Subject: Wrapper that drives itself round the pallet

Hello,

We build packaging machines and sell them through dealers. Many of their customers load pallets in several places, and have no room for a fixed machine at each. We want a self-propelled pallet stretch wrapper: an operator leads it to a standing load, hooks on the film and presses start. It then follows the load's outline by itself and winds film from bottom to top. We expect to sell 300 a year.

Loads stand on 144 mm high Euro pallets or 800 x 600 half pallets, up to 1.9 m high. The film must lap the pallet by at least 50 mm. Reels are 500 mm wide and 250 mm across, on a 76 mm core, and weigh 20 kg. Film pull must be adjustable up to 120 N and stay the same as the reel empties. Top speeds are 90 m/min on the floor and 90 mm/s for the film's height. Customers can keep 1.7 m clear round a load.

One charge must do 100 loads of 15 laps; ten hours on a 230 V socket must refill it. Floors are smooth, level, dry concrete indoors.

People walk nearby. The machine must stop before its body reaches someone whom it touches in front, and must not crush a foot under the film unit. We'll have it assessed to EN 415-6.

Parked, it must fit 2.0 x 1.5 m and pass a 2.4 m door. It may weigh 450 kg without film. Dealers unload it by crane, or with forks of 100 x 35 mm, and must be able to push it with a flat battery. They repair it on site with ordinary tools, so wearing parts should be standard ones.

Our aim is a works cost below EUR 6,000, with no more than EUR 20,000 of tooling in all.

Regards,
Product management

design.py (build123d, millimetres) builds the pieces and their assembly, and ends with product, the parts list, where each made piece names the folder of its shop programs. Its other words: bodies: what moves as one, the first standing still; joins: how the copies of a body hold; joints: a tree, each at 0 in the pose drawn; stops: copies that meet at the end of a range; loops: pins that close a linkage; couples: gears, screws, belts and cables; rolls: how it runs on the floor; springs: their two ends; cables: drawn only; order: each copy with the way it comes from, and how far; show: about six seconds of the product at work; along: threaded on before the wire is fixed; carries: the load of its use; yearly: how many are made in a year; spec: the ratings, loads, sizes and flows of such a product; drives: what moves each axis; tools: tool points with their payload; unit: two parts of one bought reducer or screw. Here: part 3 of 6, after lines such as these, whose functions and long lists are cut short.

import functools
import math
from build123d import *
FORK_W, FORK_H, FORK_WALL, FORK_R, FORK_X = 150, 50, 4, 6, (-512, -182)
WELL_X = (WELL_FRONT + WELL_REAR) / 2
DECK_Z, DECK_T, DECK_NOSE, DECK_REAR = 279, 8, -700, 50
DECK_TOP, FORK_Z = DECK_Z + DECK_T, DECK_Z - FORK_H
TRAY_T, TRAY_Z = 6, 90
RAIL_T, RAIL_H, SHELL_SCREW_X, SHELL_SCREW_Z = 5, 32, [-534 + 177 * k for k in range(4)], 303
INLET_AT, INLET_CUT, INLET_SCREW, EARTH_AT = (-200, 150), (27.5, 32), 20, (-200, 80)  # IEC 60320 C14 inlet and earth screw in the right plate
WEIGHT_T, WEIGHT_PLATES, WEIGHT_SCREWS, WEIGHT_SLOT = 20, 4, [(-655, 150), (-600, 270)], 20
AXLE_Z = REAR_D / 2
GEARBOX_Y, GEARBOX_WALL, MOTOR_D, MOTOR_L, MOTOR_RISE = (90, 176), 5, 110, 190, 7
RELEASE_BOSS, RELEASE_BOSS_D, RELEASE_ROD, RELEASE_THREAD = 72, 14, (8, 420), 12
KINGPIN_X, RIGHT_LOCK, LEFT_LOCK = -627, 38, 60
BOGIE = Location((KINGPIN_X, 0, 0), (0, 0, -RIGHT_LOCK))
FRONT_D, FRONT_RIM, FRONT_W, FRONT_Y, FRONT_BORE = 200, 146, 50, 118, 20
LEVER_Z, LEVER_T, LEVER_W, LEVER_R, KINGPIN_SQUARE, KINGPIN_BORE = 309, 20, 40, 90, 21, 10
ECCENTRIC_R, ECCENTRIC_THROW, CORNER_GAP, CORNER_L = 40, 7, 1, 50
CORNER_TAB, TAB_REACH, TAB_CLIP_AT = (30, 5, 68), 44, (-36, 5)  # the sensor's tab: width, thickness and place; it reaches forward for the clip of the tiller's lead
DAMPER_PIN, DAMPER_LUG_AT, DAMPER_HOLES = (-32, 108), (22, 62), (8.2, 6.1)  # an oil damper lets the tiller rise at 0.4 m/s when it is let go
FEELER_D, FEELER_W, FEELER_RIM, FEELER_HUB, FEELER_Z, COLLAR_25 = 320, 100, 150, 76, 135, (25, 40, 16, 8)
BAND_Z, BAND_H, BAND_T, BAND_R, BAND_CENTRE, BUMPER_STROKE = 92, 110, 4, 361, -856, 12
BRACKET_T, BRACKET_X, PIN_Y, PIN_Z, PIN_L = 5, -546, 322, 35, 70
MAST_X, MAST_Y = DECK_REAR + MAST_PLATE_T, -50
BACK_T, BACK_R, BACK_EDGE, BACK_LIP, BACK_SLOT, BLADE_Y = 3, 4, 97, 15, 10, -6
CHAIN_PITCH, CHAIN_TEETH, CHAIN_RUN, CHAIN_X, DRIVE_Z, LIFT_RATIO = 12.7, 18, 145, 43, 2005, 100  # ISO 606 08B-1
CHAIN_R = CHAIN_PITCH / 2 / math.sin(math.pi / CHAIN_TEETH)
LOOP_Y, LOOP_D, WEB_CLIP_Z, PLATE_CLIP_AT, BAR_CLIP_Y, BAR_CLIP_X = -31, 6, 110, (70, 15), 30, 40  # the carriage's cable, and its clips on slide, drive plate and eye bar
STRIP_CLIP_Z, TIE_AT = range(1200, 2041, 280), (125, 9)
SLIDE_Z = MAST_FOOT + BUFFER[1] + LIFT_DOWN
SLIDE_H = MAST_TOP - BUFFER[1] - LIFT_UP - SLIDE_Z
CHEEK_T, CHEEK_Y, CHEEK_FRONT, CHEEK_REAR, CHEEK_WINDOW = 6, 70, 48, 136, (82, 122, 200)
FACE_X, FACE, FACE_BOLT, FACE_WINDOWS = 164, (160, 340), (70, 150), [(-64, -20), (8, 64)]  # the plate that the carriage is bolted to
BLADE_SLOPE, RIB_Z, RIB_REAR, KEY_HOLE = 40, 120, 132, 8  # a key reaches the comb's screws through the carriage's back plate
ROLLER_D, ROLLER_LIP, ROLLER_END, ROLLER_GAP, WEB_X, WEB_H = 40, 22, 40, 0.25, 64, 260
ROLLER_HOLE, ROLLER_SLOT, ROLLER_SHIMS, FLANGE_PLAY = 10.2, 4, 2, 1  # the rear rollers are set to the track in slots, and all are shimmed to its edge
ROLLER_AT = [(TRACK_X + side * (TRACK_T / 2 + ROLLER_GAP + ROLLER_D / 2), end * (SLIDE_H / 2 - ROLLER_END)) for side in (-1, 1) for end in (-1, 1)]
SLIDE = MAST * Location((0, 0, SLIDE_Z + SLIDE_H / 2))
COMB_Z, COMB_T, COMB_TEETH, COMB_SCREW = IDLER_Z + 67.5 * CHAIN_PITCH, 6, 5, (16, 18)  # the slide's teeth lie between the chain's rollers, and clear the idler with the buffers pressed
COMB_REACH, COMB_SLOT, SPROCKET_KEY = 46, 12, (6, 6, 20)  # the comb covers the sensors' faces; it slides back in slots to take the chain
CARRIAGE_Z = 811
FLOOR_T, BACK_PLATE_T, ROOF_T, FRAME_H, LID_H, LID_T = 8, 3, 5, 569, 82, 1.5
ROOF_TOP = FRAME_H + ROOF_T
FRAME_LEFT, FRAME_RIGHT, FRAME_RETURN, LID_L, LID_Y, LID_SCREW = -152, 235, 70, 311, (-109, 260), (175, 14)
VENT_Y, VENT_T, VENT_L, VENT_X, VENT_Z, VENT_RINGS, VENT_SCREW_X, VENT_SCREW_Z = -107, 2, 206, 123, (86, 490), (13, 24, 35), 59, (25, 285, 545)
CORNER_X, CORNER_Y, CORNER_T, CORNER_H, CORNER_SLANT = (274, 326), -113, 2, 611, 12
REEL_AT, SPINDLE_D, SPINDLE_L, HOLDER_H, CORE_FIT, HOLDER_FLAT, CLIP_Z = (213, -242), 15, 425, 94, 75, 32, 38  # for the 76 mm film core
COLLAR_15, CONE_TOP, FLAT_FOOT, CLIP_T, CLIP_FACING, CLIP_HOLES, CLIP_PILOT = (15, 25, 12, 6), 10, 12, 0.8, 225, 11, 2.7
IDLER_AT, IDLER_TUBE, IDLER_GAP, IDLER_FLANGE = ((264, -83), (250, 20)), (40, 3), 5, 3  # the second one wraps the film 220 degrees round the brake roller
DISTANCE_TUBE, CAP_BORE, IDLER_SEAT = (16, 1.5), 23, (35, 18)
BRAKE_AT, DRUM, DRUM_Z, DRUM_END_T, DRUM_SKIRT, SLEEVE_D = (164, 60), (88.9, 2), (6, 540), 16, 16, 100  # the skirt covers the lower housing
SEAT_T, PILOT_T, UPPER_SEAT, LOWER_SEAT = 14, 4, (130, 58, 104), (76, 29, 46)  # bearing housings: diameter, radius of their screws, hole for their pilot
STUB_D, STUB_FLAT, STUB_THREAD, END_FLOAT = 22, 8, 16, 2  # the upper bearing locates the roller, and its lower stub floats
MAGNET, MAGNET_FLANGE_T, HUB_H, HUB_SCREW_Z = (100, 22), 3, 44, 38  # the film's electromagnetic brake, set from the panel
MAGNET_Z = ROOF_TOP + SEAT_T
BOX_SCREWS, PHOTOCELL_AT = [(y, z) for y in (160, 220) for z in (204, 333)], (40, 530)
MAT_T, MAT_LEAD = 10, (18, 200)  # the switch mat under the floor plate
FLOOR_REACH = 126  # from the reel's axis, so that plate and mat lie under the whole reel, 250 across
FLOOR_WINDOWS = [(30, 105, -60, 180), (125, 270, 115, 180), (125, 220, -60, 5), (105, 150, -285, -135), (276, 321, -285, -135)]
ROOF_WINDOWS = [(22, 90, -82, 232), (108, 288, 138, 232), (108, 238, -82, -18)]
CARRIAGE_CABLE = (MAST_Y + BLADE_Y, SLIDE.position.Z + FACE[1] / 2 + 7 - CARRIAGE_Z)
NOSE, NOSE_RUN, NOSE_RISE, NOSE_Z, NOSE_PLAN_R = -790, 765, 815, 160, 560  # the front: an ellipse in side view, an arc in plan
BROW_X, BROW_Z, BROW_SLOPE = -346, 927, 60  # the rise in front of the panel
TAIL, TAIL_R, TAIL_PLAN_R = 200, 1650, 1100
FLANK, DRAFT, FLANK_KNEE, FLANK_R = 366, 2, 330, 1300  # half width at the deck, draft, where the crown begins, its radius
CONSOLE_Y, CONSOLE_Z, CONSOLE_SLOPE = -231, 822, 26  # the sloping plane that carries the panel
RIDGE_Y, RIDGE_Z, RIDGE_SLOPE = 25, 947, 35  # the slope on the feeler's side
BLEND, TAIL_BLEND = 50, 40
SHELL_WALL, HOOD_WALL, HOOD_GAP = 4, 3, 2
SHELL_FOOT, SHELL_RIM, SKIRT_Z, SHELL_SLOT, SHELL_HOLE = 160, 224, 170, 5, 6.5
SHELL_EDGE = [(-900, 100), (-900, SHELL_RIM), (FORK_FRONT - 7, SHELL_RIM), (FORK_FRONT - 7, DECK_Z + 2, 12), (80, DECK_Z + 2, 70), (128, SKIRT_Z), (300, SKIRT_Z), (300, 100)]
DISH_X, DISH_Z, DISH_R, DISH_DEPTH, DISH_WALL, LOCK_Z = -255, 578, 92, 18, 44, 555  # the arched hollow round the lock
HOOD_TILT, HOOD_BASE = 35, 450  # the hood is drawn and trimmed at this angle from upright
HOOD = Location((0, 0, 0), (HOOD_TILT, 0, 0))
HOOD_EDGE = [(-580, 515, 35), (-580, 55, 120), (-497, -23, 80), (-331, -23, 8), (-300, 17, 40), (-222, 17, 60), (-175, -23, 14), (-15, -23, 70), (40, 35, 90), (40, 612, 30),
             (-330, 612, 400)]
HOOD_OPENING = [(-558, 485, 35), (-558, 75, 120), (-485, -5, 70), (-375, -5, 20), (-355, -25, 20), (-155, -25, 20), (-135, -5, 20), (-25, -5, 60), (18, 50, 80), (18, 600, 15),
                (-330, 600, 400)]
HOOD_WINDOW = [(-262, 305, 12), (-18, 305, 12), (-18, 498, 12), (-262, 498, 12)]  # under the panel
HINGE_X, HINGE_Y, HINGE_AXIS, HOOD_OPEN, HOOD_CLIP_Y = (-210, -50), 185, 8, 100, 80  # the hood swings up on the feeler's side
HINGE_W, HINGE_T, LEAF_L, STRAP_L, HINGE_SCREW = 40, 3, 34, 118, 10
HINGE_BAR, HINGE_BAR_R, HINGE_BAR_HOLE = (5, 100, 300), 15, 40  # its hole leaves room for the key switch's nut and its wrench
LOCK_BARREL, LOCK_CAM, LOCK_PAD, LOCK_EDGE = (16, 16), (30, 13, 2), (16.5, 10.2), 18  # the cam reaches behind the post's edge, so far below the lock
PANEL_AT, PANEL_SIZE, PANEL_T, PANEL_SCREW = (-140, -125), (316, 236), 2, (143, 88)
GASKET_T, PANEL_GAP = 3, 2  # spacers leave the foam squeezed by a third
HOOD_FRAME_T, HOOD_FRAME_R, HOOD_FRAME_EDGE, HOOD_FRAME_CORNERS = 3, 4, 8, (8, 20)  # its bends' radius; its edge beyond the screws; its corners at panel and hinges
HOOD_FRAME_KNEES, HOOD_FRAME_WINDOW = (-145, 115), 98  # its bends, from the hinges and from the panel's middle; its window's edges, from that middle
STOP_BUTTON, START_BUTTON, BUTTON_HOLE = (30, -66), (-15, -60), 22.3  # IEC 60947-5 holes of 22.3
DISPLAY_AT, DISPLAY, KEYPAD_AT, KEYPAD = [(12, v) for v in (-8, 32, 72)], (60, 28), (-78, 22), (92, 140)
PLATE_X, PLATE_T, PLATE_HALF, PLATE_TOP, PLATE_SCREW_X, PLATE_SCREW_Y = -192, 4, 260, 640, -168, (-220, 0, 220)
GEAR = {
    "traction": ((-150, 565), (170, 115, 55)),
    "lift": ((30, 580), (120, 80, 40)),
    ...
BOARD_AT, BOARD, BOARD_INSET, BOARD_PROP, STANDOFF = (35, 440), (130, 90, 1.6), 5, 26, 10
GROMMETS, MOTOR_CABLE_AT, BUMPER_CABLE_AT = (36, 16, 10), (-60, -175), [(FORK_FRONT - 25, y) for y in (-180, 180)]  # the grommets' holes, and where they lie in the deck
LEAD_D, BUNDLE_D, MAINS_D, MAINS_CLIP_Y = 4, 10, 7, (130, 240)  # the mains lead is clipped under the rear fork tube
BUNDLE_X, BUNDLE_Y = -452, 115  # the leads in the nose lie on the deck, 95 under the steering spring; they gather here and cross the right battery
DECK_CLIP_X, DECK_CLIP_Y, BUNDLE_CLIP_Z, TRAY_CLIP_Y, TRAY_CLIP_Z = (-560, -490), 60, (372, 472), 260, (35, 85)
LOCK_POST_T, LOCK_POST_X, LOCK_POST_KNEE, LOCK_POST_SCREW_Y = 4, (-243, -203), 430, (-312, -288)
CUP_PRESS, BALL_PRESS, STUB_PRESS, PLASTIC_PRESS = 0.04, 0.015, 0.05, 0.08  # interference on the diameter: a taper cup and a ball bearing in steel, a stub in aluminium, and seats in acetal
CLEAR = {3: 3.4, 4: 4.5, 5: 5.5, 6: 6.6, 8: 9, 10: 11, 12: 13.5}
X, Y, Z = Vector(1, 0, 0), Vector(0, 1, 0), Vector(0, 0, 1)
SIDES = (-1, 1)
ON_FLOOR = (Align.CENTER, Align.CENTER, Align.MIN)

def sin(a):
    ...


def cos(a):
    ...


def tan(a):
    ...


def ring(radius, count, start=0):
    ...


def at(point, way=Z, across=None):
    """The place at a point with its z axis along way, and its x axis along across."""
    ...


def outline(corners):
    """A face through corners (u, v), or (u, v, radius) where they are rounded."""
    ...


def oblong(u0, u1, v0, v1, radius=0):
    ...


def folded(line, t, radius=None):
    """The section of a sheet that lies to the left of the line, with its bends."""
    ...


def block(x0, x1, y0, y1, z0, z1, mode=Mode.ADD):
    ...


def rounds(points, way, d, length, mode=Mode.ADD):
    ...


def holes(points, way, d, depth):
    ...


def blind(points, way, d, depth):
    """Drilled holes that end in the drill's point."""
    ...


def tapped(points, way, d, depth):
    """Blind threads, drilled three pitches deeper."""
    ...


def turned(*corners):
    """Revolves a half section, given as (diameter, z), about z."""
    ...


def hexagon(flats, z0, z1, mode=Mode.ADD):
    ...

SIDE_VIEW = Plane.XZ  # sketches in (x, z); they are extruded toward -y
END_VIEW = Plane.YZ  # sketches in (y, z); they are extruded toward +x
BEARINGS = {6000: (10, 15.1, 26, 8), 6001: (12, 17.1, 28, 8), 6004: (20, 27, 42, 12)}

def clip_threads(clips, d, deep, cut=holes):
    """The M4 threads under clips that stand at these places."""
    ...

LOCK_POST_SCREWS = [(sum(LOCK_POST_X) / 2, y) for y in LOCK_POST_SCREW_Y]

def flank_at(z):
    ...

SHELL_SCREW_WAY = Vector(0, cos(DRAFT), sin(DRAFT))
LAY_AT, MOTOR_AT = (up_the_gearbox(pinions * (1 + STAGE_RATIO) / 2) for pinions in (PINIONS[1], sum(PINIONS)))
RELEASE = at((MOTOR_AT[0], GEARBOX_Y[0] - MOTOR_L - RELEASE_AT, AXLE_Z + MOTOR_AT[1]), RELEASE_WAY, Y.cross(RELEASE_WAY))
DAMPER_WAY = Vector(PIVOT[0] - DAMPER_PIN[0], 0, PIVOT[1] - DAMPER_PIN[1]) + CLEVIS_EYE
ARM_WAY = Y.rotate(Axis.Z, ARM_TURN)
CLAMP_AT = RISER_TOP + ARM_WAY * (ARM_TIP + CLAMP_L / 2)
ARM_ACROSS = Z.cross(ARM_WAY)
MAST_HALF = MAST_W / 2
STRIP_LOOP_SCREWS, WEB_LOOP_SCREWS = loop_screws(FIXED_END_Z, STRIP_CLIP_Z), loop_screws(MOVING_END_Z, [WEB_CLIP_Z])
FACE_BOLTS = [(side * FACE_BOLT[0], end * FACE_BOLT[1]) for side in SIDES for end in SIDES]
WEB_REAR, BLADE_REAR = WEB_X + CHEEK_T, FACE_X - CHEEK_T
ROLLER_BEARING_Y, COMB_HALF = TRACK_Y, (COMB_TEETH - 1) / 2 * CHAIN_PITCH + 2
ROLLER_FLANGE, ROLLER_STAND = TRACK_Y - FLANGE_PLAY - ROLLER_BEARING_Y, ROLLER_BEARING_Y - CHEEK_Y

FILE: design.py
COMB_SCREWS = [(CHAIN_R + side * COMB_SCREW[0], COMB_Z - SLIDE_Z - SLIDE_H / 2 + end * COMB_SCREW[1]) for side in SIDES for end in SIDES]


def make_slide_cheek():
    """The right one as it stands, the left one upside down."""
    front, rear, high = CHEEK_WINDOW
    with BuildPart() as cheek:
        with BuildSketch(SIDE_VIEW.offset(-CHEEK_Y)):
            add(oblong(CHEEK_FRONT, CHEEK_REAR, -SLIDE_H / 2, SLIDE_H / 2, 3))
            add(oblong(front, rear, -high / 2, high / 2, 12), mode=Mode.SUBTRACT)  # lightens it
            with Locations(*ROLLER_AT[:2]):
                Circle(ROLLER_HOLE / 2, mode=Mode.SUBTRACT)
            with Locations(*ROLLER_AT[2:]):
                SlotCenterToCenter(ROLLER_SLOT, ROLLER_HOLE, mode=Mode.SUBTRACT)
        extrude(amount=CHEEK_T)
    return cheek.part


def make_slide_blade():
    """It reaches from the web out through the slot in the mast's back."""
    root, top = WEB_H / 2, FACE[1] / 2
    with BuildPart() as blade:
        with BuildSketch(SIDE_VIEW):
            add(outline([(WEB_REAR, -root), (WEB_REAR + BLADE_SLOPE, -top, 10), (BLADE_REAR, -top), (BLADE_REAR, top), (WEB_REAR + BLADE_SLOPE, top, 10), (WEB_REAR, root)]))
            with Locations((TIE_AT[0], top - TIE_AT[1])):  # for the cable's tie
                Circle(3, mode=Mode.SUBTRACT)
        extrude(amount=CHEEK_T / 2, both=True)
    return blade.part


def make_slide_rib():
    """Stays the blade against the right cheek; its front corners clear the web's welds."""
    left, right, relief = BLADE_Y + CHEEK_T / 2, CHEEK_Y - CHEEK_T, 6
    with BuildPart() as rib:
        with BuildSketch():
            add(outline([(WEB_REAR, left + relief), (WEB_REAR + relief, left), (RIB_REAR, left), (RIB_REAR, right), (WEB_REAR + relief, right), (WEB_REAR, right - relief)]))
        extrude(amount=CHEEK_T / 2, both=True)
    return rib.part


def make_slide_face():
    with BuildPart() as face:
        with BuildSketch(END_VIEW):
            RectangleRounded(*FACE, 5)
            for left, right in FACE_WINDOWS:  # the right one opens on the comb's screws
                add(oblong(left, right, -CHEEK_WINDOW[2] / 2, CHEEK_WINDOW[2] / 2, 12), mode=Mode.SUBTRACT)
        extrude(amount=CHEEK_T)
        holes([(0, y, z) for y, z in FACE_BOLTS], X, 6, CHEEK_T)
    return face.part


def make_slide_web():
    half = CHEEK_Y - CHEEK_T
    with BuildPart() as web:
        with BuildSketch(END_VIEW):
            add(oblong(-half, half, -WEB_H / 2, WEB_H / 2))
            with Locations(*[(y - COMB_SLOT / 2, z) for y, z in COMB_SCREWS[:2]]):
                SlotCenterToCenter(COMB_SLOT, CLEAR[6], mode=Mode.SUBTRACT)
            with Locations(*COMB_SCREWS[2:]):
                Circle(CLEAR[6] / 2, mode=Mode.SUBTRACT)
        extrude(amount=CHEEK_T)
        holes([(0, y, z) for y, z in WEB_LOOP_SCREWS], X, 4, CHEEK_T)
    return web.part


def make_cable_tie():
    """About the middle of the blade's top edge. It holds the cable on that edge, in the blade's lee, where both pass out of the mast."""
    low, half = 1.2 - TIE_AT[1], CHEEK_T / 2
    with BuildPart() as tie:
        with BuildSketch(END_VIEW):
            add(outline([(-half - 1.1, low, 1), (half + 1.1, low, 1), (half + 1.1, LOOP_D + 1.1, 4), (-half - 1.1, LOOP_D + 1.1, 4)]))
            add(outline([(-half, low + 1.1), (half, low + 1.1), (half, LOOP_D, 2.9), (-half, LOOP_D, 2.9)]), mode=Mode.SUBTRACT)
        extrude(amount=1.8, both=True)
        block(-3, 3, -half - 5, -half - 1, low + 1, low + 6)
    return tie.part


def make_chain_comb():
    """From the chain's pitch line, toward the inside of the loop."""
    with BuildPart() as comb:
        with BuildSketch(END_VIEW):
            add(oblong(-COMB_REACH, 3.5, -COMB_HALF, COMB_HALF))
            with Locations((4, 0)), GridLocations(0, CHAIN_PITCH, 1, COMB_TEETH - 1):
                SlotCenterToCenter(8, 8.7, mode=Mode.SUBTRACT)
        extrude(amount=COMB_T / 2, both=True)
        holes([(-COMB_T / 2, -COMB_SCREW[0], end * COMB_SCREW[1]) for end in SIDES], X, 6, COMB_T)
    return comb.part


def make_chain_keeper():
    """Keeps the chain's rollers in the comb."""
    with BuildPart() as keeper:
        with BuildSketch(END_VIEW):
            add(oblong(4.6, COMB_SCREW[0] + 8, -COMB_HALF, COMB_HALF, 2))
        extrude(amount=COMB_T / 2, both=True)
        holes([(-COMB_T / 2, COMB_SCREW[0], end * COMB_SCREW[1]) for end in SIDES], X, 6, COMB_T)
    return keeper.part


def make_guide_roller():
    """Along z from its bearing's inner face. The flange runs on the track's edge, whose thrust presses the outer lip on the bearing."""
    outside, wide, back = BEARINGS[6000][2] - PLASTIC_PRESS, BEARINGS[6000][3], ROLLER_FLANGE - 4
    with BuildPart() as roller:
        turned((outside + 1, back), (ROLLER_D + 8, back), (ROLLER_D + 8, ROLLER_FLANGE), (ROLLER_D, ROLLER_FLANGE), (ROLLER_D, wide + 3), (ROLLER_D - 2, wide + 4),
               (ROLLER_LIP, wide + 4), (ROLLER_LIP, wide), (outside, wide), (outside, back + 0.5))
    return roller.part


# ================================================================ film carriage, in its own frame
CARRIAGE_BOLTS, KEY_HOLES = ([(MAST_Y + y, SLIDE.position.Z + z - CARRIAGE_Z) for y, z in spots] for spots in (FACE_BOLTS, COMB_SCREWS))
UPPER_SCREWS = [(BRAKE_AT[0] + u, BRAKE_AT[1] + v) for u, v in ring(UPPER_SEAT[1], 3)]
LOWER_SCREWS = [(BRAKE_AT[0] + u, BRAKE_AT[1] + v) for u, v in ring(LOWER_SEAT[1], 3)]
VENT_FRONT, VENT_BACK = 13, VENT_Y + VENT_T


def make_back_plate():
    with BuildPart() as plate:
        with BuildSketch():
            add(folded([(FRAME_RETURN, FRAME_RIGHT), (0, FRAME_RIGHT), (0, FRAME_LEFT)], BACK_PLATE_T))
        extrude(amount=FRAME_H)
        holes([(0, y, z) for y, z in CARRIAGE_BOLTS], X, CLEAR[6], BACK_PLATE_T)
        holes([(0, y, z) for y, z in KEY_HOLES], X, KEY_HOLE, BACK_PLATE_T)
        holes([(0, y, z) for y, z in BOX_SCREWS], X, CLEAR[4], BACK_PLATE_T)
        holes([(0, *CARRIAGE_CABLE)], X, GROMMETS[2], BACK_PLATE_T)
        holes([(PHOTOCELL_AT[0], FRAME_RIGHT, PHOTOCELL_AT[1])], -Y, 18.3, BACK_PLATE_T)
    return plate.part


def floor_outline():
    x, y = REEL_AT
    return outline([(0, FRAME_RIGHT, 3), (0, FRAME_LEFT, 3), (20, FRAME_LEFT, 8), (45, CORNER_Y - 2, 20), (x - FLOOR_REACH, CORNER_Y - 2, 20),
                    (x - FLOOR_REACH, y - FLOOR_REACH, FLOOR_REACH - 6), (x + FLOOR_REACH, y - FLOOR_REACH, FLOOR_REACH - 6), (x + FLOOR_REACH, y + 40),
                    (CORNER_X[1] + 4, CORNER_Y - 4), (CORNER_X[1] + 4, FRAME_RIGHT, 30)])


def make_floor_plate():
    with BuildPart() as plate:
        with BuildSketch(Plane.XY.offset(-FLOOR_T)):
            add(floor_outline())
            with Locations(BRAKE_AT):
                Circle(LOWER_SEAT[2] / 2, mode=Mode.SUBTRACT)
            with Locations(REEL_AT):
                Circle(CLEAR[8] / 2, mode=Mode.SUBTRACT)
            with Locations(MAT_LEAD):
                Circle(5, mode=Mode.SUBTRACT)
            for window in FLOOR_WINDOWS:
                add(oblong(*window, 12), mode=Mode.SUBTRACT)
        extrude(amount=FLOOR_T)
        holes(IDLER_AT, -Z, CLEAR[6], FLOOR_T)
        holes(LOWER_SCREWS, -Z, 5, FLOOR_T)
    return plate.part


def make_roof_plate():
    post = CORNER_X[1] - CORNER_T
    with BuildPart() as plate:
        with BuildSketch():
            add(outline([(0, LID_Y[1], 3), (0, LID_Y[0], 3), (CORNER_X[0], LID_Y[0]), (CORNER_X[0], CORNER_Y + CORNER_T), (post, CORNER_Y + CORNER_T, 4), (post, CORNER_Y + 60),
                         (LID_L, CORNER_Y + 60), (LID_L, LID_Y[1], 3)]))
            with Locations(BRAKE_AT):
                Circle(UPPER_SEAT[2] / 2, mode=Mode.SUBTRACT)
            with Locations(*IDLER_AT):
                Circle(CLEAR[6] / 2, mode=Mode.SUBTRACT)
            for window in ROOF_WINDOWS:
                add(oblong(*window, 12), mode=Mode.SUBTRACT)
        extrude(amount=ROOF_T)
        holes(UPPER_SCREWS, Z, 5, ROOF_T)
    return plate.part


def make_corner_post():
    with BuildPart() as post:
        with BuildSketch():
            add(folded([(CORNER_X[0], CORNER_Y), (CORNER_X[1], CORNER_Y), (CORNER_X[1], CORNER_Y + 60)], CORNER_T))
        extrude(amount=CORNER_H)
        slant = outline([(CORNER_X[0], ROOF_TOP), (CORNER_X[0] + CORNER_SLANT, CORNER_H), (CORNER_X[0], CORNER_H)])
        extrude(SIDE_VIEW.offset(-CORNER_Y) * slant, CORNER_T, both=True, mode=Mode.SUBTRACT)
    return post.part


def make_panel_post():
    with BuildPart() as post:
        with BuildSketch(SIDE_VIEW):
            add(oblong(BACK_PLATE_T, VENT_SCREW_X + 15, 0, FRAME_H))
            for low, high in zip(VENT_SCREW_Z, VENT_SCREW_Z[1:]):  # windows behind the vent panel
                add(oblong(VENT_FRONT + 7, VENT_SCREW_X, low + 20, high - 20, 10), mode=Mode.SUBTRACT)
        extrude(amount=-ROOF_T)
        holes([(VENT_SCREW_X, 0, z) for z in VENT_SCREW_Z], Y, 5, ROOF_T)
    return post.part


def make_lid_lug():
    with BuildPart() as lug:
        with BuildSketch(SIDE_VIEW):
            add(outline([(-20, 0), (20, 0), (20, 2 * LID_SCREW[1], 5), (-20, 2 * LID_SCREW[1], 5)]))
        extrude(amount=ROOF_T / 2, both=True)
        holes([(0, -ROOF_T / 2, LID_SCREW[1])], Y, 5, ROOF_T)
    return lug.part


def make_vent_panel():
    with BuildPart() as panel:
        with BuildSketch(Plane.XY.offset(1)):
            add(folded([(VENT_FRONT, VENT_Y), (VENT_L, VENT_Y), (VENT_L, VENT_Y + 45)], VENT_T))
        extrude(amount=FRAME_H - 2)
        with BuildSketch(mode=Mode.PRIVATE) as grille:
            Circle(4)
            for k, radius in enumerate(VENT_RINGS):
                sweep_angle = 90 - math.degrees(9 / radius)
                for quarter in range(4):
                    SlotArc(Edge.make_circle(radius, start_angle=0, end_angle=sweep_angle).rotate(Axis.Z, 90 * quarter + 45 * k - sweep_angle / 2), 5)
        for z in VENT_Z:
            extrude(SIDE_VIEW.offset(-VENT_Y) * (Pos(VENT_X, z) * grille.sketch), VENT_T, both=True, mode=Mode.SUBTRACT)
        holes([(VENT_SCREW_X, VENT_Y, z) for z in VENT_SCREW_Z], Y, CLEAR[5], VENT_T)
    return panel.part


def make_carriage_lid():
    left, right = LID_Y
    relief = 2 * LID_T + 0.5
    with BuildPart() as lid:
        with BuildSketch(END_VIEW.offset(relief)):
            add(folded([(right, 0), (right, LID_H), (left, LID_H), (left, 0)], LID_T))
        extrude(amount=LID_L - 2 * relief)
        with BuildSketch(SIDE_VIEW.offset(relief - right)):
            add(folded([(LID_L, 0), (LID_L, LID_H), (0, LID_H), (0, 0)], LID_T))
        extrude(amount=right - left - 2 * relief)
        for x0, x1 in ((0, LID_T), (LID_L - LID_T, LID_L)):  # the walls reach on to close the corners
            block(x0, x1, left + LID_T + 0.4, right - LID_T - 0.4, 0, LID_H - 4 * LID_T)
        for y0, y1 in ((left, left + LID_T), (right - LID_T, right)):
            block(LID_T + 0.4, LID_L - LID_T - 0.4, y0, y1, 0, LID_H - 4 * LID_T)
        holes([(LID_SCREW[0], left, LID_SCREW[1])], Y, CLEAR[5], right - left)
    return lid.part


def make_idler_tube():
    (d, wall), (seat, deep), length = IDLER_TUBE, IDLER_SEAT, FRAME_H - 2 * (IDLER_GAP + IDLER_FLANGE)
    end = [(d - 2 * wall, deep), (seat, deep), (seat, 0.5), (seat + 1, 0), (d, 0)]
    with BuildPart() as tube:  # bored for the caps
        turned(*end, *[(across, length - z) for across, z in end[::-1]])
    return tube.part


def make_distance_tube():
    with BuildPart() as tube:  # between the bearings' inner rings
        with BuildSketch():
            Circle(DISTANCE_TUBE[0] / 2)
            Circle(DISTANCE_TUBE[0] / 2 - DISTANCE_TUBE[1], mode=Mode.SUBTRACT)
        extrude(amount=FRAME_H - 2 * (IDLER_GAP + BEARINGS[6001][3]))
    return tube.part


def make_idler_cap():
    d, plug, outside, wide = IDLER_TUBE[0], IDLER_SEAT[0] + PLASTIC_PRESS, BEARINGS[6001][2] - PLASTIC_PRESS, BEARINGS[6001][3]
    with BuildPart() as cap:
        turned((outside + 1, 0), (d, 0), (d, IDLER_FLANGE), (plug, IDLER_FLANGE), (plug, 19), (plug - 2, 20), (CAP_BORE, 20), (CAP_BORE, wide), (outside, wide), (outside, 0.5))
    return cap.part


def make_idler_spindle():
    with BuildPart() as spindle:  # ground bar, h6
        Cylinder(6, FRAME_H, align=ON_FLOOR)
        tapped([(0, 0, 0)], Z, 6, 14)
        tapped([(0, 0, FRAME_H)], -Z, 6, 14)
    return spindle.part


def make_drum():
    with BuildPart() as drum:
        with BuildSketch():
            Circle(DRUM[0] / 2)
            Circle(DRUM[0] / 2 - DRUM[1], mode=Mode.SUBTRACT)
        extrude(amount=DRUM_Z[1] - DRUM_Z[0])
    return drum.part


def make_drum_end():
    """Pressed on its stub, and bonded into the tube while both stubs lie in V-blocks."""
    d, bore = DRUM[0] - 2 * DRUM[1] - 0.2, STUB_D - STUB_PRESS
    half = [(bore, 0.5), (bore + 1, 0), (d - 1, 0), (d, 0.5)]
    with BuildPart() as end:
        turned(*half, *[(across, DRUM_END_T - z) for across, z in half[::-1]])
    return end.part


def make_upper_stub():
    z = lambda height: height - DRUM_Z[1]
    seat, top = z(MAGNET_Z - BEARINGS[6004][3]), z(MAGNET_Z + HUB_H - 1)
    with BuildPart() as stub:
        turned((0, -DRUM_END_T), (STUB_D - 1, -DRUM_END_T), (STUB_D, 0.5 - DRUM_END_T), (STUB_D, 0), (26, 0), (26, seat), (20, seat), (20, top - 1), (18, top), (0, top))
        block(STUB_FLAT, 15, -15, 15, z(MAGNET_Z + HUB_SCREW_Z) - 5, top, Mode.SUBTRACT)  # for the hub's set screw
        tapped([(0, 0, top)], -Z, 6, STUB_THREAD)
    return stub.part


def make_lower_stub():
    z = lambda height: height - DRUM_Z[0] - DRUM_SKIRT
    shoulder, end, d = z(SEAT_T + END_FLOAT), z(-END_FLOAT), BEARINGS[6004][0] - 0.02
    with BuildPart() as stub:
        turned((0, DRUM_END_T), (STUB_D - 1, DRUM_END_T), (STUB_D, DRUM_END_T - 0.5), (STUB_D, 0), (26, 0), (26, shoulder), (d, shoulder), (d, end + 1), (d - 2, end), (0, end))
    return stub.part


def make_bearing_seat(size):
    """It stands on its plate, centred by a pilot, and takes its bearing from above."""
    d, screws, pilot = size[0], size[1], size[2] - 0.2
    outside, floor = BEARINGS[6004][2] - BALL_PRESS, SEAT_T - BEARINGS[6004][3]
    with BuildPart() as seat:
        turned((36, -PILOT_T), (pilot - 1, -PILOT_T), (pilot, 0.5 - PILOT_T), (pilot, 0), (d - 1, 0), (d, 0.5), (d, SEAT_T - 0.5), (d - 1, SEAT_T), (outside + 1, SEAT_T),
               (outside, SEAT_T - 0.5), (outside, floor), (36, floor))
        holes(ring(screws, 3), Z, CLEAR[5], SEAT_T)
    return seat.part


def make_brake_magnet():
    """Coil and friction face. Its flange also shuts the upper bearing in."""
    d, high = MAGNET
    with BuildPart() as magnet:
        turned((36, 0), (UPPER_SEAT[0], 0), (UPPER_SEAT[0], MAGNET_FLANGE_T), (d, MAGNET_FLANGE_T), (d, high), (60, high), (60, MAGNET_FLANGE_T), (36, MAGNET_FLANGE_T))
        holes(ring(UPPER_SEAT[1], 3), Z, CLEAR[5], MAGNET_FLANGE_T)
    return magnet.part


def make_brake_armature():
    """Disc, leaf spring and hub. The hub stands on the bearing's inner ring, which sets the air gap."""
    d, face, bore = MAGNET[0], MAGNET[1] + 0.2, BEARINGS[6004][0] + 0.02
    with BuildPart() as armature:
        turned((bore, 0), (26, 0), (26, face + 6), (60, face + 6), (60, face), (d, face), (d, face + 6), (80, face + 6), (80, face + 10), (36, face + 10), (36, HUB_H), (bore, HUB_H))
        holes([(0, 0, HUB_SCREW_Z)], X, 6, 18)
    return armature.part

def make_reel_spindle():
    with BuildPart() as spindle:
        Cylinder(SPINDLE_D / 2, SPINDLE_L, align=ON_FLOOR)
        tapped([(0, 0, 0)], Z, 8, 20)
        tapped([(0, 0, SPINDLE_L)], -Z, 6, 14)
    return spindle.part


def make_reel_holder():
    with BuildPart() as holder:
        turned((SPINDLE_D + 0.2, 0), (102, 0), (102, 5), (CORE_FIT, 5), (CORE_FIT, 68), (46, HOLDER_H), (SPINDLE_D + 0.2, HOLDER_H))
        block(HOLDER_FLAT, 50, -50, 50, FLAT_FOOT, HOLDER_H, Mode.SUBTRACT)
        blind([(HOLDER_FLAT, side * CLIP_HOLES, CLIP_Z) for side in SIDES], -X, CLIP_PILOT, 16)
    return holder.part


def make_core_clip():
    with BuildPart() as clip:  # its corners bite into the cardboard core
        with BuildSketch(END_VIEW):
            add(outline([(-21.5, -24, 1), (21.5, -24, 1), (17, 28, 3), (-17, 28, 3)]))
            with GridLocations(2 * CLIP_HOLES, 0, 2, 1):
                Circle(2, mode=Mode.SUBTRACT)
        extrude(amount=CLIP_T)
    return clip.part


def make_reel_cone():
    """From the spindle's top, on which it sits."""
    with BuildPart() as cone:
        turned((SPINDLE_D + 0.1, -21), (CORE_FIT, -21), (CORE_FIT, -16), (46, CONE_TOP), (CLEAR[6], CONE_TOP), (CLEAR[6], 0), (SPINDLE_D + 0.1, 0))
    return cone.part


def make_junction_box():
    (y0, z0), (y1, z1) = BOX_SCREWS[0], BOX_SCREWS[-1]
    with BuildPart() as box:
        with BuildSketch(END_VIEW):
            add(oblong(y0 - 6, y1 + 6, z0 - 8, z1 + 8, 5))
        extrude(amount=45)
        holes([(0, y, z) for y, z in BOX_SCREWS], X, 4, 10)
    return box.part


def make_photocell():
    with BuildPart() as cell:  # M18 x 1 barrel with a shoulder, looking along z
        turned((0, -50), (18, -50), (18, 0), (23, 0), (23, 6), (21, 7), (0, 7))
    return cell.part


def make_switch_mat():
    """Covers the floor plate's whole underside, with the screws' heads sunk in it, so that it meets a foot first. It switches at 2 and gives 6."""
    with BuildPart() as mat:
        with BuildSketch():
            add(floor_outline())
            with Locations(REEL_AT):
                Circle(8, mode=Mode.SUBTRACT)
            with Locations(*IDLER_AT):
                Circle(6, mode=Mode.SUBTRACT)
        extrude(amount=-MAT_T)
    return mat.part


# ================================================================ shell and hood
def blend(a, b, width):
    """The larger of two distances, rounded where they meet."""
    return max(a, b) + max(width - abs(a - b), 0) ** 3 / (6 * width ** 2)


def skin(x, y, z, dish=0):
    """Roughly how far a point lies outside the body: nose, brow, tail, flanks, console and ridge, blended."""
    side = min(abs(y), FLANK + 20)
    nose_sag, tail_sag = (r - math.sqrt(r * r - side * side) for r in (NOSE_PLAN_R, TAIL_PLAN_R))
    nose = math.hypot(max(NOSE + NOSE_RUN + nose_sag - x, 0), max(z - NOSE_Z, 0) * NOSE_RUN / NOSE_RISE) - NOSE_RUN + (z - DECK_Z) * tan(DRAFT)
    brow = (z - BROW_Z) * cos(BROW_SLOPE) - (x - BROW_X - nose_sag / 2) * sin(BROW_SLOPE) + max(DISH_Z - z, 0)
    tail = math.hypot(max(x - TAIL + TAIL_R + tail_sag, 0), max(z - DECK_Z, 0)) - TAIL_R + (z - DECK_Z) * tan(DRAFT)
    flank = abs(y) - FLANK + (z - DECK_Z) * tan(DRAFT) + max(z - FLANK_KNEE, 0) ** 2 / (2 * FLANK_R)
    if dish and y < 0:
        s = min(max((DISH_R - math.hypot(x - DISH_X, max(z - DISH_Z, 0))) / DISH_WALL, 0), 1)
        flank += dish * s * s * (3 - 2 * s)
    console = (z - CONSOLE_Z) * cos(CONSOLE_SLOPE) - (y - CONSOLE_Y) * sin(CONSOLE_SLOPE)
    ridge = (z - RIDGE_Z) * cos(RIDGE_SLOPE) + (y - RIDGE_Y) * sin(RIDGE_SLOPE)
    return blend(blend(blend(blend(-blend(-nose, -brow, BLEND), flank, BLEND), console, BLEND), ridge, BLEND), tail, TAIL_BLEND)


def on_skin(start, way, dish=0):
    """Where a ray from inside leaves the skin, and the normal there."""
    start, way, near, far = tuple(start), tuple(Vector(way).normalized()), 0, 1100
    for _ in range(32):
        reach = (near + far) / 2
        point = [s + reach * w for s, w in zip(start, way)]
        near, far = (reach, far) if skin(*point, dish) < 0 else (near, reach)
    slope = [skin(*(p + 0.1 * (i == k) for i, p in enumerate(point)), dish) - skin(*(p - 0.1 * (i == k) for i, p in enumerate(point)), dish) for k in range(3)]
    return Vector(point), Vector(slope).normalized()


def lofted(rows, lift, across, closed):
    """The solid through rows of (point, normal), lifted off the skin; the first and last row stay in their planes, square to across."""
    wires = []
    for k, row in enumerate(rows):
        flat = k in (0, len(rows) - 1)
        points = [p + ((n - across * n.dot(across)) / (1 - n.dot(across) ** 2) if flat else n) * lift for p, n in row]
        curve = Edge.make_spline(points, periodic=closed, parameters=list(range(len(points) + closed)))
        wires.append(Wire([curve] if closed else [curve, Edge.make_line(points[-1], points[0])]))
    return Solid.make_loft(wires)


@functools.cache
def shell_rows():
    rows = []
    for z in (*range(SHELL_FOOT, 760, 40), *range(760, 880, 20), *range(880, 931, 10)):
        x0, x1 = (on_skin((-150, 15, z), (way, 0, 0))[0].X for way in (-1, 1))
        y0, y1 = (on_skin((-150, 15, z), (0, way, 0))[0].Y for way in (-1, 1))
        middle = ((x0 + x1) / 2, (y0 + y1) / 2, z)
        rows.append([on_skin(middle, ((x1 - x0) * cos(a), (y1 - y0) * sin(a), 0)) for a in range(0, 360, 4)])
    return rows


@functools.cache
def hood_rows():
    """In the hood's own frame, with the pull along z."""
    places = (*range(-620, -360, 20), *range(-360, -150, 10), *range(-150, -10, 20), *range(-10, 71, 8))
    return [[[v.rotate(Axis.X, -HOOD_TILT) for v in on_skin((x, 0, 430), (0, sin(a / 2), cos(a / 2)), DISH_DEPTH)] for a in range(-180, 71, 3)] for x in places]


def shell_body(lift):
    return lofted(shell_rows(), lift, Z, True)


def hood_body(lift):
    return lofted(hood_rows(), lift, X, False)


def on_ridge(x, y):
    """A place on the shell's flat slope; its y axis points down the slope."""
    return at((x, y, RIDGE_Z - (y - RIDGE_Y) * tan(RIDGE_SLOPE)), RIDGE_WAY, X)


CONSOLE_WAY, RIDGE_WAY = Z.rotate(Axis.X, CONSOLE_SLOPE), Z.rotate(Axis.X, -RIDGE_SLOPE)
CONSOLE = at(Vector(*PANEL_AT, CONSOLE_Z + (PANEL_AT[1] - CONSOLE_Y) * tan(CONSOLE_SLOPE)) + CONSOLE_WAY * (HOOD_GAP + HOOD_WALL), CONSOLE_WAY, X)  # on the hood's outer face
PANEL = CONSOLE * Pos(0, 0, PANEL_GAP + PANEL_T)
PANEL_SCREWS = [(u * PANEL_SCREW[0], v * PANEL_SCREW[1]) for u in SIDES for v in SIDES]
SHELL_SCREWS = [at((x, side * flank_at(SHELL_SCREW_Z), SHELL_SCREW_Z), (0, side * SHELL_SCREW_WAY.Y, SHELL_SCREW_WAY.Z), X) for side in SIDES for x in SHELL_SCREW_X]
HINGES, KEY_SWITCH = [on_ridge(x, HINGE_Y) for x in HINGE_X], on_ridge(sum(HINGE_X) / 2, HINGE_Y)
LEAF_SCREWS, STRAP_HOLES = ([(side * HINGE_SCREW, y) for side in SIDES] for y in (LEAF_L - HINGE_SCREW, HINGE_SCREW - STRAP_L))
HINGE_SCREWS, HOOD_SCREWS = ([place * Pos(hole) for place in HINGES for hole in pair] for pair in (LEAF_SCREWS, STRAP_HOLES))
LOCK = at(*on_skin((DISH_X, 0, LOCK_Z), -Y, DISH_DEPTH), X)
LOCK_HOLE, CAM_Z = LOCK_BARREL[0] + 0.2, -LOCK_BARREL[1] - 0.2
LOCK_GAP = -CAM_Z - HOOD_GAP - HOOD_WALL - LOCK_POST_T


def make_shell():
    with BuildPart() as shell:
        add(shell_body(0))
        add(shell_body(-SHELL_WALL), mode=Mode.SUBTRACT)
        extrude(SIDE_VIEW * outline(SHELL_EDGE), 500, both=True, mode=Mode.SUBTRACT)
        extrude(Plane(HOOD).offset(HOOD_BASE) * outline(HOOD_OPENING), 600, mode=Mode.SUBTRACT)
        block(0, 300, MAST_Y - MAST_HALF - SHELL_SLOT, MAST_Y + MAST_HALF + SHELL_SLOT, 0, 1000, Mode.SUBTRACT)
        with Locations(*SHELL_SCREWS):
            Cylinder(SHELL_HOLE / 2, 20, mode=Mode.SUBTRACT)
        with Locations(*HINGE_SCREWS):
            Cylinder(CLEAR[5] / 2, 20, mode=Mode.SUBTRACT)
        with Locations(KEY_SWITCH):
            Cylinder(BUTTON_HOLE / 2, 20, mode=Mode.SUBTRACT)
    return shell.part


def make_hinge_bar():
    """About the key switch. Bonded under the shell with elastic glue, it gives the hinges' screws their thread and spreads their torque over the wall."""
    thick, wide, length = HINGE_BAR
    with BuildPart() as bar:
        with BuildSketch():
            add(oblong(-length / 2, length / 2, LEAF_L - wide, LEAF_L, HINGE_BAR_R))
            Circle(HINGE_BAR_HOLE / 2, mode=Mode.SUBTRACT)
        extrude(amount=thick)
        holes([(x - sum(HINGE_X) / 2 + u, v) for x in HINGE_X for u, v in LEAF_SCREWS], Z, 5, thick)
    return bar.part


def make_hood():
    with BuildPart() as hood:
        with BuildSketch(Plane.XY.offset(HOOD_BASE)):
            add(outline(HOOD_EDGE))
            add(outline(HOOD_WINDOW), mode=Mode.SUBTRACT)
        extrude(amount=500)
        add(hood_body(HOOD_GAP + HOOD_WALL), mode=Mode.INTERSECT)
        add(hood_body(HOOD_GAP), mode=Mode.SUBTRACT)
        with Locations(*[HOOD.inverse() * place for place in (*HOOD_SCREWS, *(CONSOLE * Pos(spot) for spot in PANEL_SCREWS))]):
            Cylinder(CLEAR[5] / 2, 24, mode=Mode.SUBTRACT)
        with Locations(HOOD.inverse() * LOCK):
            Cylinder(LOCK_HOLE / 2, 24, mode=Mode.SUBTRACT)
    return hood.part


def make_hood_frame():
    """Bonded under the hood, from the hinges' screws to the panel's. It carries the hinges' torque over the ridge and past the window."""
    half, foot = (reach + HOOD_FRAME_EDGE for reach in PANEL_SCREW)
    on_slope = [HINGES[0] * Pos(0, y, HOOD_GAP) for y in (STRAP_HOLES[0][1] + HOOD_FRAME_EDGE, HOOD_FRAME_KNEES[0])]
    on_console = [CONSOLE * Pos(0, v, -HOOD_WALL) for v in (HOOD_FRAME_KNEES[1], -foot)]
    with BuildPart() as frame:
        with BuildSketch(END_VIEW.offset(PANEL_AT[0])):
            add(folded([(place.position.Y, place.position.Z) for place in on_slope + on_console], HOOD_FRAME_T, HOOD_FRAME_R))
        extrude(amount=half, both=True)
        extrude(CONSOLE * oblong(-HOOD_FRAME_WINDOW, HOOD_FRAME_WINDOW, -2 * foot, HOOD_FRAME_WINDOW, 20), -20, mode=Mode.SUBTRACT)
        for end, radius in zip((0, -1), HOOD_FRAME_CORNERS):
            fillet(frame.edges().filter_by(lambda edge: math.isclose(edge.length, HOOD_FRAME_T, rel_tol=1e-6)).group_by(Axis.Y)[end], radius)
        with Locations(*HOOD_SCREWS, *[CONSOLE * Pos(spot) for spot in PANEL_SCREWS]):
            Cylinder(CLEAR[6] / 2, 24, mode=Mode.SUBTRACT)  # wide for the M5 screws, as two bends lie between them
    return frame.part


def make_hinge_leaf():
    """The fixed leaf, with the pin, which lies along x, and the stop that the open strap meets."""
    stop = (-15 * cos(HOOD_OPEN), HINGE_AXIS + 15 * sin(HOOD_OPEN))
    with BuildPart() as leaf:
        with BuildSketch(END_VIEW):
            add(outline([(0, 0), (LEAF_L, 0), (LEAF_L, HINGE_T), (14, HINGE_T, 3), (stop[0] + 5, stop[1], 2), stop, (0, HINGE_AXIS)]))
            with Locations((0, HINGE_AXIS)):
                Circle(7)
        extrude(amount=HINGE_W / 2, both=True)
        holes([(-HINGE_W / 4 - 0.1, 0, HINGE_AXIS)], X, 14.4, HINGE_W / 2 + 0.2)
        rounds([(-HINGE_W / 2, 0, HINGE_AXIS)], X, 6, HINGE_W)
        holes(LEAF_SCREWS, Z, CLEAR[5], HINGE_T)
    return leaf.part


def make_hinge_strap():
    with BuildPart() as strap:
        with BuildSketch(Plane.XY.offset(HINGE_AXIS - HINGE_T)):
            add(oblong(-HINGE_W / 2, HINGE_W / 2, -STRAP_L, -9, 4))
            add(oblong(-HINGE_W / 4, HINGE_W / 4, -10, 0))
            with Locations(*STRAP_HOLES):
                Circle(CLEAR[5] / 2, mode=Mode.SUBTRACT)
        extrude(amount=HINGE_T)
        rounds([(-HINGE_W / 4, 0, HINGE_AXIS)], X, 14, HINGE_W / 2)
        holes([(-HINGE_W / 4, 0, HINGE_AXIS)], X, 6.05, HINGE_W / 2)
    return strap.part


def make_lock_barrel():
    d, length = LOCK_BARREL
    with BuildPart() as barrel:
        turned((11.1, -length), (d, -length), (d, 0), (d + 3, 0), (d + 3, 1.2), (d + 1.4, 2), (11.1, 2))
    return barrel.part


def make_lock_plug():
    """Locked, with its cam toward -y and the key taken out."""
    reach, wide, thick = LOCK_CAM
    with BuildPart() as plug:
        rounds([(0, 0, CAM_Z)], Z, 11, 2 - CAM_Z)
        block(-1.15, 1.15, -3.4, 3.4, -12, 2, Mode.SUBTRACT)  # keyway
        extrude(Plane.XY.offset(CAM_Z) * oblong(-wide / 2, wide / 2, -reach, wide / 2, 4), -thick)
        hexagon(7, CAM_Z - thick - 3.5, CAM_Z - thick)
    return plug.part


def make_lock_pad():
    d, high = LOCK_PAD
    with BuildPart() as pad:
        turned((0, 0), (d, 0), (d - 4, high, 2), (0, high))
    return pad.part


def make_lock_post():
    """The hood's lock catches behind its top edge; it also keeps fingers in the notch from the batteries."""
    seat, lean = (LOCK * Pos(0, 0, -LOCK_GAP)).position, Plane(LOCK).z_dir
    face = lambda z: (seat.Y - (z - seat.Z) * lean.Z / lean.Y, z)
    knee, top = face(LOCK_POST_KNEE), face(LOCK_Z - LOCK_EDGE)
    with BuildPart() as post:
        with BuildSketch(END_VIEW.offset(DISH_X - 100)):
            add(folded([top, knee, (knee[0], DECK_TOP), (LOCK_POST_SCREW_Y[1] + 12, DECK_TOP)], LOCK_POST_T))
        extrude(amount=200)
        shoulder, crown = Vector(0, *face(LOCK_POST_KNEE + 22)), Vector(0, *face(LOCK_Z - 38))
        for side, leg in zip(SIDES, LOCK_POST_X):
            far = DISH_X + side * 110
            rise = lambda point: (point - seat).dot(Plane(LOCK).y_dir)
            block(leg, far, -400, -200, DECK_TOP - 1, LOCK_POST_KNEE + 10, Mode.SUBTRACT)
            edge = [(leg - DISH_X, rise(shoulder) - 20), (leg - DISH_X, rise(shoulder)), (side * 62, rise(shoulder), 4), (side * 62, rise(crown), 8), (side * 20, 0), (side * 110, 0),
                    (side * 110, rise(shoulder) - 20)]
            extrude(LOCK * outline(edge), 30, both=True, mode=Mode.SUBTRACT)
        holes([(x, y, DECK_TOP) for x, y in LOCK_POST_SCREWS], Z, CLEAR[6], LOCK_POST_T)
    return post.part


def make_panel():
    with BuildPart() as panel:
        with BuildSketch():
            RectangleRounded(*PANEL_SIZE, 4)
            with Locations(STOP_BUTTON, START_BUTTON):
                Circle(BUTTON_HOLE / 2, mode=Mode.SUBTRACT)
            with Locations(*DISPLAY_AT):
                Rectangle(DISPLAY[0] + 0.1, DISPLAY[1] + 0.1, mode=Mode.SUBTRACT)
            with Locations(KEYPAD_AT):
                SlotOverall(30, 8, mode=Mode.SUBTRACT)  # the keypad's tail
            with Locations(*PANEL_SCREWS):
                Circle(CLEAR[5] / 2, mode=Mode.SUBTRACT)
        extrude(amount=-PANEL_T)
    return panel.part


def make_panel_gasket():
    with BuildPart() as gasket:
        with BuildSketch():
            RectangleRounded(PANEL_SIZE[0] - 2, PANEL_SIZE[1] - 2, 4)
            RectangleRounded(PANEL_SIZE[0] - 56, PANEL_SIZE[1] - 48, 8, mode=Mode.SUBTRACT)
            with Locations(*PANEL_SCREWS):
                Circle(5.25, mode=Mode.SUBTRACT)
        extrude(amount=GASKET_T)
    return gasket.part


def make_button_body(high):
    with BuildPart() as body:
        turned((0, -14), (22, -14), (22, 0), (29.5, 0), (29.5, high, 1), (0, high))
    return body.part


def make_button_contacts():
    with BuildPart() as contacts:
        block(-15, 15, -15, 15, -47, -14)
        fillet(contacts.edges().filter_by(Axis.Z), 2)
    return contacts.part


def make_stop_head():
    with BuildPart() as head:
        turned((0, 16), (24, 16), (24, 21), (40, 23), (40, 37, 5), (0, 39))
    return head.part


def make_start_cap():
    with BuildPart() as cap:
        turned((0, 10), (24, 10), (24, 13, 1.5), (0, 13))
    return cap.part


def make_switch_key():
    with BuildPart() as key:  # the lock, with its key in
        turned((0, 9), (19, 9), (19, 10.5, 0.6), (0, 10.5))
        block(-4, 4, -1, 1, 10, 24)
        extrude(SIDE_VIEW * oblong(-12, 12, 22, 42, 7), 1, both=True)
    return key.part


def make_display():
    wide, high = DISPLAY
    with BuildPart() as display:
        block(-wide / 2, wide / 2, -high / 2, high / 2, -22, 0)
        extrude(oblong(-wide / 2 - 3, wide / 2 + 3, -high / 2 - 3, high / 2 + 3, 2), 1.5)
        for end in SIDES:  # snap tongues
            extrude(SIDE_VIEW * outline([(end * wide / 2, -PANEL_T), (end * (wide / 2 + 0.6), -PANEL_T), (end * wide / 2, -12)]), 4, both=True)
    return display.part


def make_keypad():
    with BuildPart() as keypad:
        with BuildSketch():
            RectangleRounded(*KEYPAD, 4)
        extrude(amount=0.8)
        with BuildSketch():
            with GridLocations(29, 27, 3, 5):
                RectangleRounded(20, 18, 4)
        extrude(amount=1.6)
    return keypad.part


# ================================================================ electrics
def gear_screws(name):
    (y, z), (wide, high, _) = GEAR[name]
    return [(y + end * (wide / 2 - 6), z) if wide > high else (y, z + end * (high / 2 - 6)) for end in SIDES]


def on_plate(y, z, out=0):
    return at((PLATE_X - out, y, z), -X, -Y)


BOARD_HOLES = [(u * (BOARD[0] / 2 - BOARD_INSET), v * (BOARD[1] / 2 - BOARD_INSET)) for u in SIDES for v in SIDES] + [(0, v * BOARD_PROP) for v in SIDES]
PLATE_BUNDLE_CLIPS = [at((PLATE_X, BUNDLE_Y, z), -X, Y * side) for z, side in zip(BUNDLE_CLIP_Z, SIDES)]


def make_electrical_plate():
    with BuildPart() as plate:
        with BuildSketch(SIDE_VIEW):
            add(folded([(PLATE_X, PLATE_TOP), (PLATE_X, DECK_TOP), (PLATE_SCREW_X + 14, DECK_TOP)], PLATE_T))
        extrude(amount=PLATE_HALF, both=True)
        holes([(PLATE_X, y, z) for name in GEAR for y, z in gear_screws(name)], X, 4, PLATE_T)
        holes([(PLATE_X, BOARD_AT[0] + u, BOARD_AT[1] + v) for u, v in BOARD_HOLES], X, 3, PLATE_T)
        holes([(PLATE_SCREW_X, y, DECK_TOP) for y in PLATE_SCREW_Y], Z, CLEAR[6], PLATE_T)
        clip_threads(PLATE_BUNDLE_CLIPS, BUNDLE_D, PLATE_T)
    return plate.part


def make_gear(wide, high, deep, screw=4, fins=0, studs=0):
    """A bought unit on a foot 3 thick, with a screw hole at each end."""
    along, across = max(wide, high), min(wide, high)
    with BuildPart() as unit:
        extrude(oblong(-along / 2, along / 2, -across / 2, across / 2, 3), 3)
        extrude(oblong(14 - along / 2, along / 2 - 14, -across / 2, across / 2, 4), deep - 8 * bool(fins or studs))
        holes([(end * (along / 2 - 2 - screw), 0) for end in SIDES], Z, CLEAR[screw], 3)
        for k in range(fins):
            v = (k + 0.5) * across / fins - across / 2
            block(20 - along / 2, along / 2 - 20, v - 1, v + 1, 3, deep)
        if studs:
            rounds([((k + 0.5) * (along - 28) / studs + 14 - along / 2, 0, 3) for k in range(studs)], Z, 8, deep - 3)
    return unit.part


def gear_place(name):
    spot, (wide, high, _) = GEAR[name]
    return on_plate(*spot) * Rot(0, 0, 0 if wide > high else 90)


INLET_MOUTH = [(-12.3, -3.3), (12.3, -3.3), (12.3, 8.3), (7.3, 13.3), (-7.3, 13.3), (-12.3, 8.3)]


def make_mains_inlet():
    """IEC 60320 C14 with its fuse drawer; the cord comes from +z."""
    pins = [(-7, 3), (7, 3), (0, 7)]
    with BuildPart() as inlet:
        extrude(outline([(-25, -4, 2), (-15.5, -18, 2), (15.5, -18, 2), (25, -4, 2), (25, 4, 2), (15.5, 18, 2), (-15.5, 18, 2), (-25, 4, 2)]), 3)
        with BuildSketch():
            RectangleRounded(INLET_CUT[0] - 0.4, INLET_CUT[1] - 0.4, 2.3)
        extrude(amount=-24)
        extrude(Plane.XY.offset(3) * outline(INLET_MOUTH), -16.5, mode=Mode.SUBTRACT)
        extrude(Plane.XY.offset(3) * oblong(-12, 12, -14.2, -6.2), -1, mode=Mode.SUBTRACT)
        for u, v in pins:
            block(u - 1, u + 1, v - 2, v + 2, -14, 1.5)
        with Locations(*[(end * INLET_SCREW, 0, 3) for end in SIDES]):
            CounterSinkHole(CLEAR[3] / 2, 3.4, 3, 90)
    return inlet.part


def make_inlet_cap():
    """Plugs the inlet's mouth against dirt and splashes."""
    with BuildPart() as cap:
        with BuildSketch():
            add(outline(INLET_MOUTH))
            offset(amount=0.2)
        extrude(amount=-7)
        with BuildSketch():
            add(outline(INLET_MOUTH))
            offset(amount=-1.5)
        extrude(amount=-7, mode=Mode.SUBTRACT)
        extrude(oblong(-14, 14, -5, 21, 3), 2)
    return cap.part


def make_inlet_boot():
    """Stretched by 6% over the inlet's back, it covers the live tabs."""
    with BuildPart() as boot:
        with BuildSketch(Plane.XY.offset(-10)):
            RectangleRounded(INLET_CUT[0] + 3, INLET_CUT[1] + 3, 4)
        extrude(amount=-40)
        with BuildSketch(Plane.XY.offset(-10)):
            RectangleRounded(INLET_CUT[0] - 2, INLET_CUT[1] - 2, 1.5)
        extrude(amount=-38, mode=Mode.SUBTRACT)
        holes([(0, 5, -50)], Z, 7, 2)
        holes([(0, -7, -50)], Z, 3, 2)
    return boot.part


def make_earth_terminal():
    with BuildPart() as terminal:
        with BuildSketch():
            Circle(5)
            add(oblong(0, 10, -1.7, 1.7))
            Circle(2.65, mode=Mode.SUBTRACT)
        extrude(amount=0.8)
        rounds([(9, 0, 2.2)], X, 4, 6)
    return terminal.part


def make_standoff():
    with BuildPart() as standoff:
        hexagon(5.5, 0, STANDOFF)
        rounds([(0, 0, 0)], -Z, 3, 6)
        holes([(0, 0, STANDOFF)], -Z, 3, 7)
    return standoff.part


def make_logic_board():
    with BuildPart() as board:
        with BuildSketch():
            Rectangle(*BOARD[:2])
            with Locations(*BOARD_HOLES):
                Circle(1.6, mode=Mode.SUBTRACT)
        extrude(amount=BOARD[2])
    return board.part


# ================================================================ places
def along_y(x, y, z, side=1):
    """A place whose z axis points to that side; its x axis is the product's."""
    return at((x, y, z), Y * side, X)


def along_x(x, y, z, side=1):
    """A place whose z axis points back (1) or forward (-1); its x axis points up."""
    return at((x, y, z), X * side, Z)


def upright(y):
    """For a plate drawn in (x, z) whose thickness runs from y toward -y."""
    return along_y(0, y, 0, -1)


def spot(place):
    return tuple(place.position)


def way_of(place):
    return tuple(Plane(place).z_dir)


FLIP = Rot(180, 0, 0)
AXLE, DECK, TRAY = Pos(0, 0, AXLE_Z), Pos(0, 0, DECK_Z), Pos(WELL_X, 0, TRAY_Z)
FORK_TUBES = [along_y(x, 0, FORK_Z + FORK_H / 2) for x in FORK_X]
REAR_WHEELS = [AXLE * along_y(0, 0, 0, side) for side in SIDES]
TRACTION = AXLE * along_y(MOTOR_AT[0], GEARBOX_Y[0], MOTOR_AT[1]) * Rot(0, 0, 180)
LAY_SHAFT, DIFFERENTIAL = (AXLE * along_y(x, GEARBOX_Y[0], z) for x, z in (LAY_AT, (0, 0)))
RELEASE_FOOT = RELEASE * Pos(0, 0, RELEASE_BOSS - RELEASE_THREAD)
STACKS = [Pos(0, 0, DECK_TOP + (k + 0.5) * WEIGHT_T) * turn for turn in (FLIP, Location()) for k in range(WEIGHT_PLATES)]
CORNER_SENSOR, SENSOR_TAB = along_y(KINGPIN_X, -ECCENTRIC_R - CORNER_GAP, LEVER_Z + LEVER_T / 2), along_y(KINGPIN_X, -CORNER_TAB[2], LEVER_Z + LEVER_T / 2, -1)
DAMPER = BOGIE * at((DAMPER_PIN[0], 0, DAMPER_PIN[1]), DAMPER_WAY, Y)
DAMPER_END = DAMPER * Pos(0, 0, DAMPER_WAY.length)
FRONT_WHEELS = [BOGIE * along_y(0, side * FRONT_Y, FRONT_D / 2, side) for side in SIDES]
FEELER = BOGIE * Pos(CLAMP_AT.X, CLAMP_AT.Y, FEELER_Z)
CLAMP = BOGIE * at(CLAMP_AT, ARM_WAY, ARM_ACROSS)
BUMPER_SIDES = [Pos(0, 0, BAND_Z) * turn for turn in (FLIP, Location())]
BUMPER_PINS = [place * along_x(BRACKET_X, PIN_Y, end * PIN_Z) for place in BUMPER_SIDES for end in SIDES]
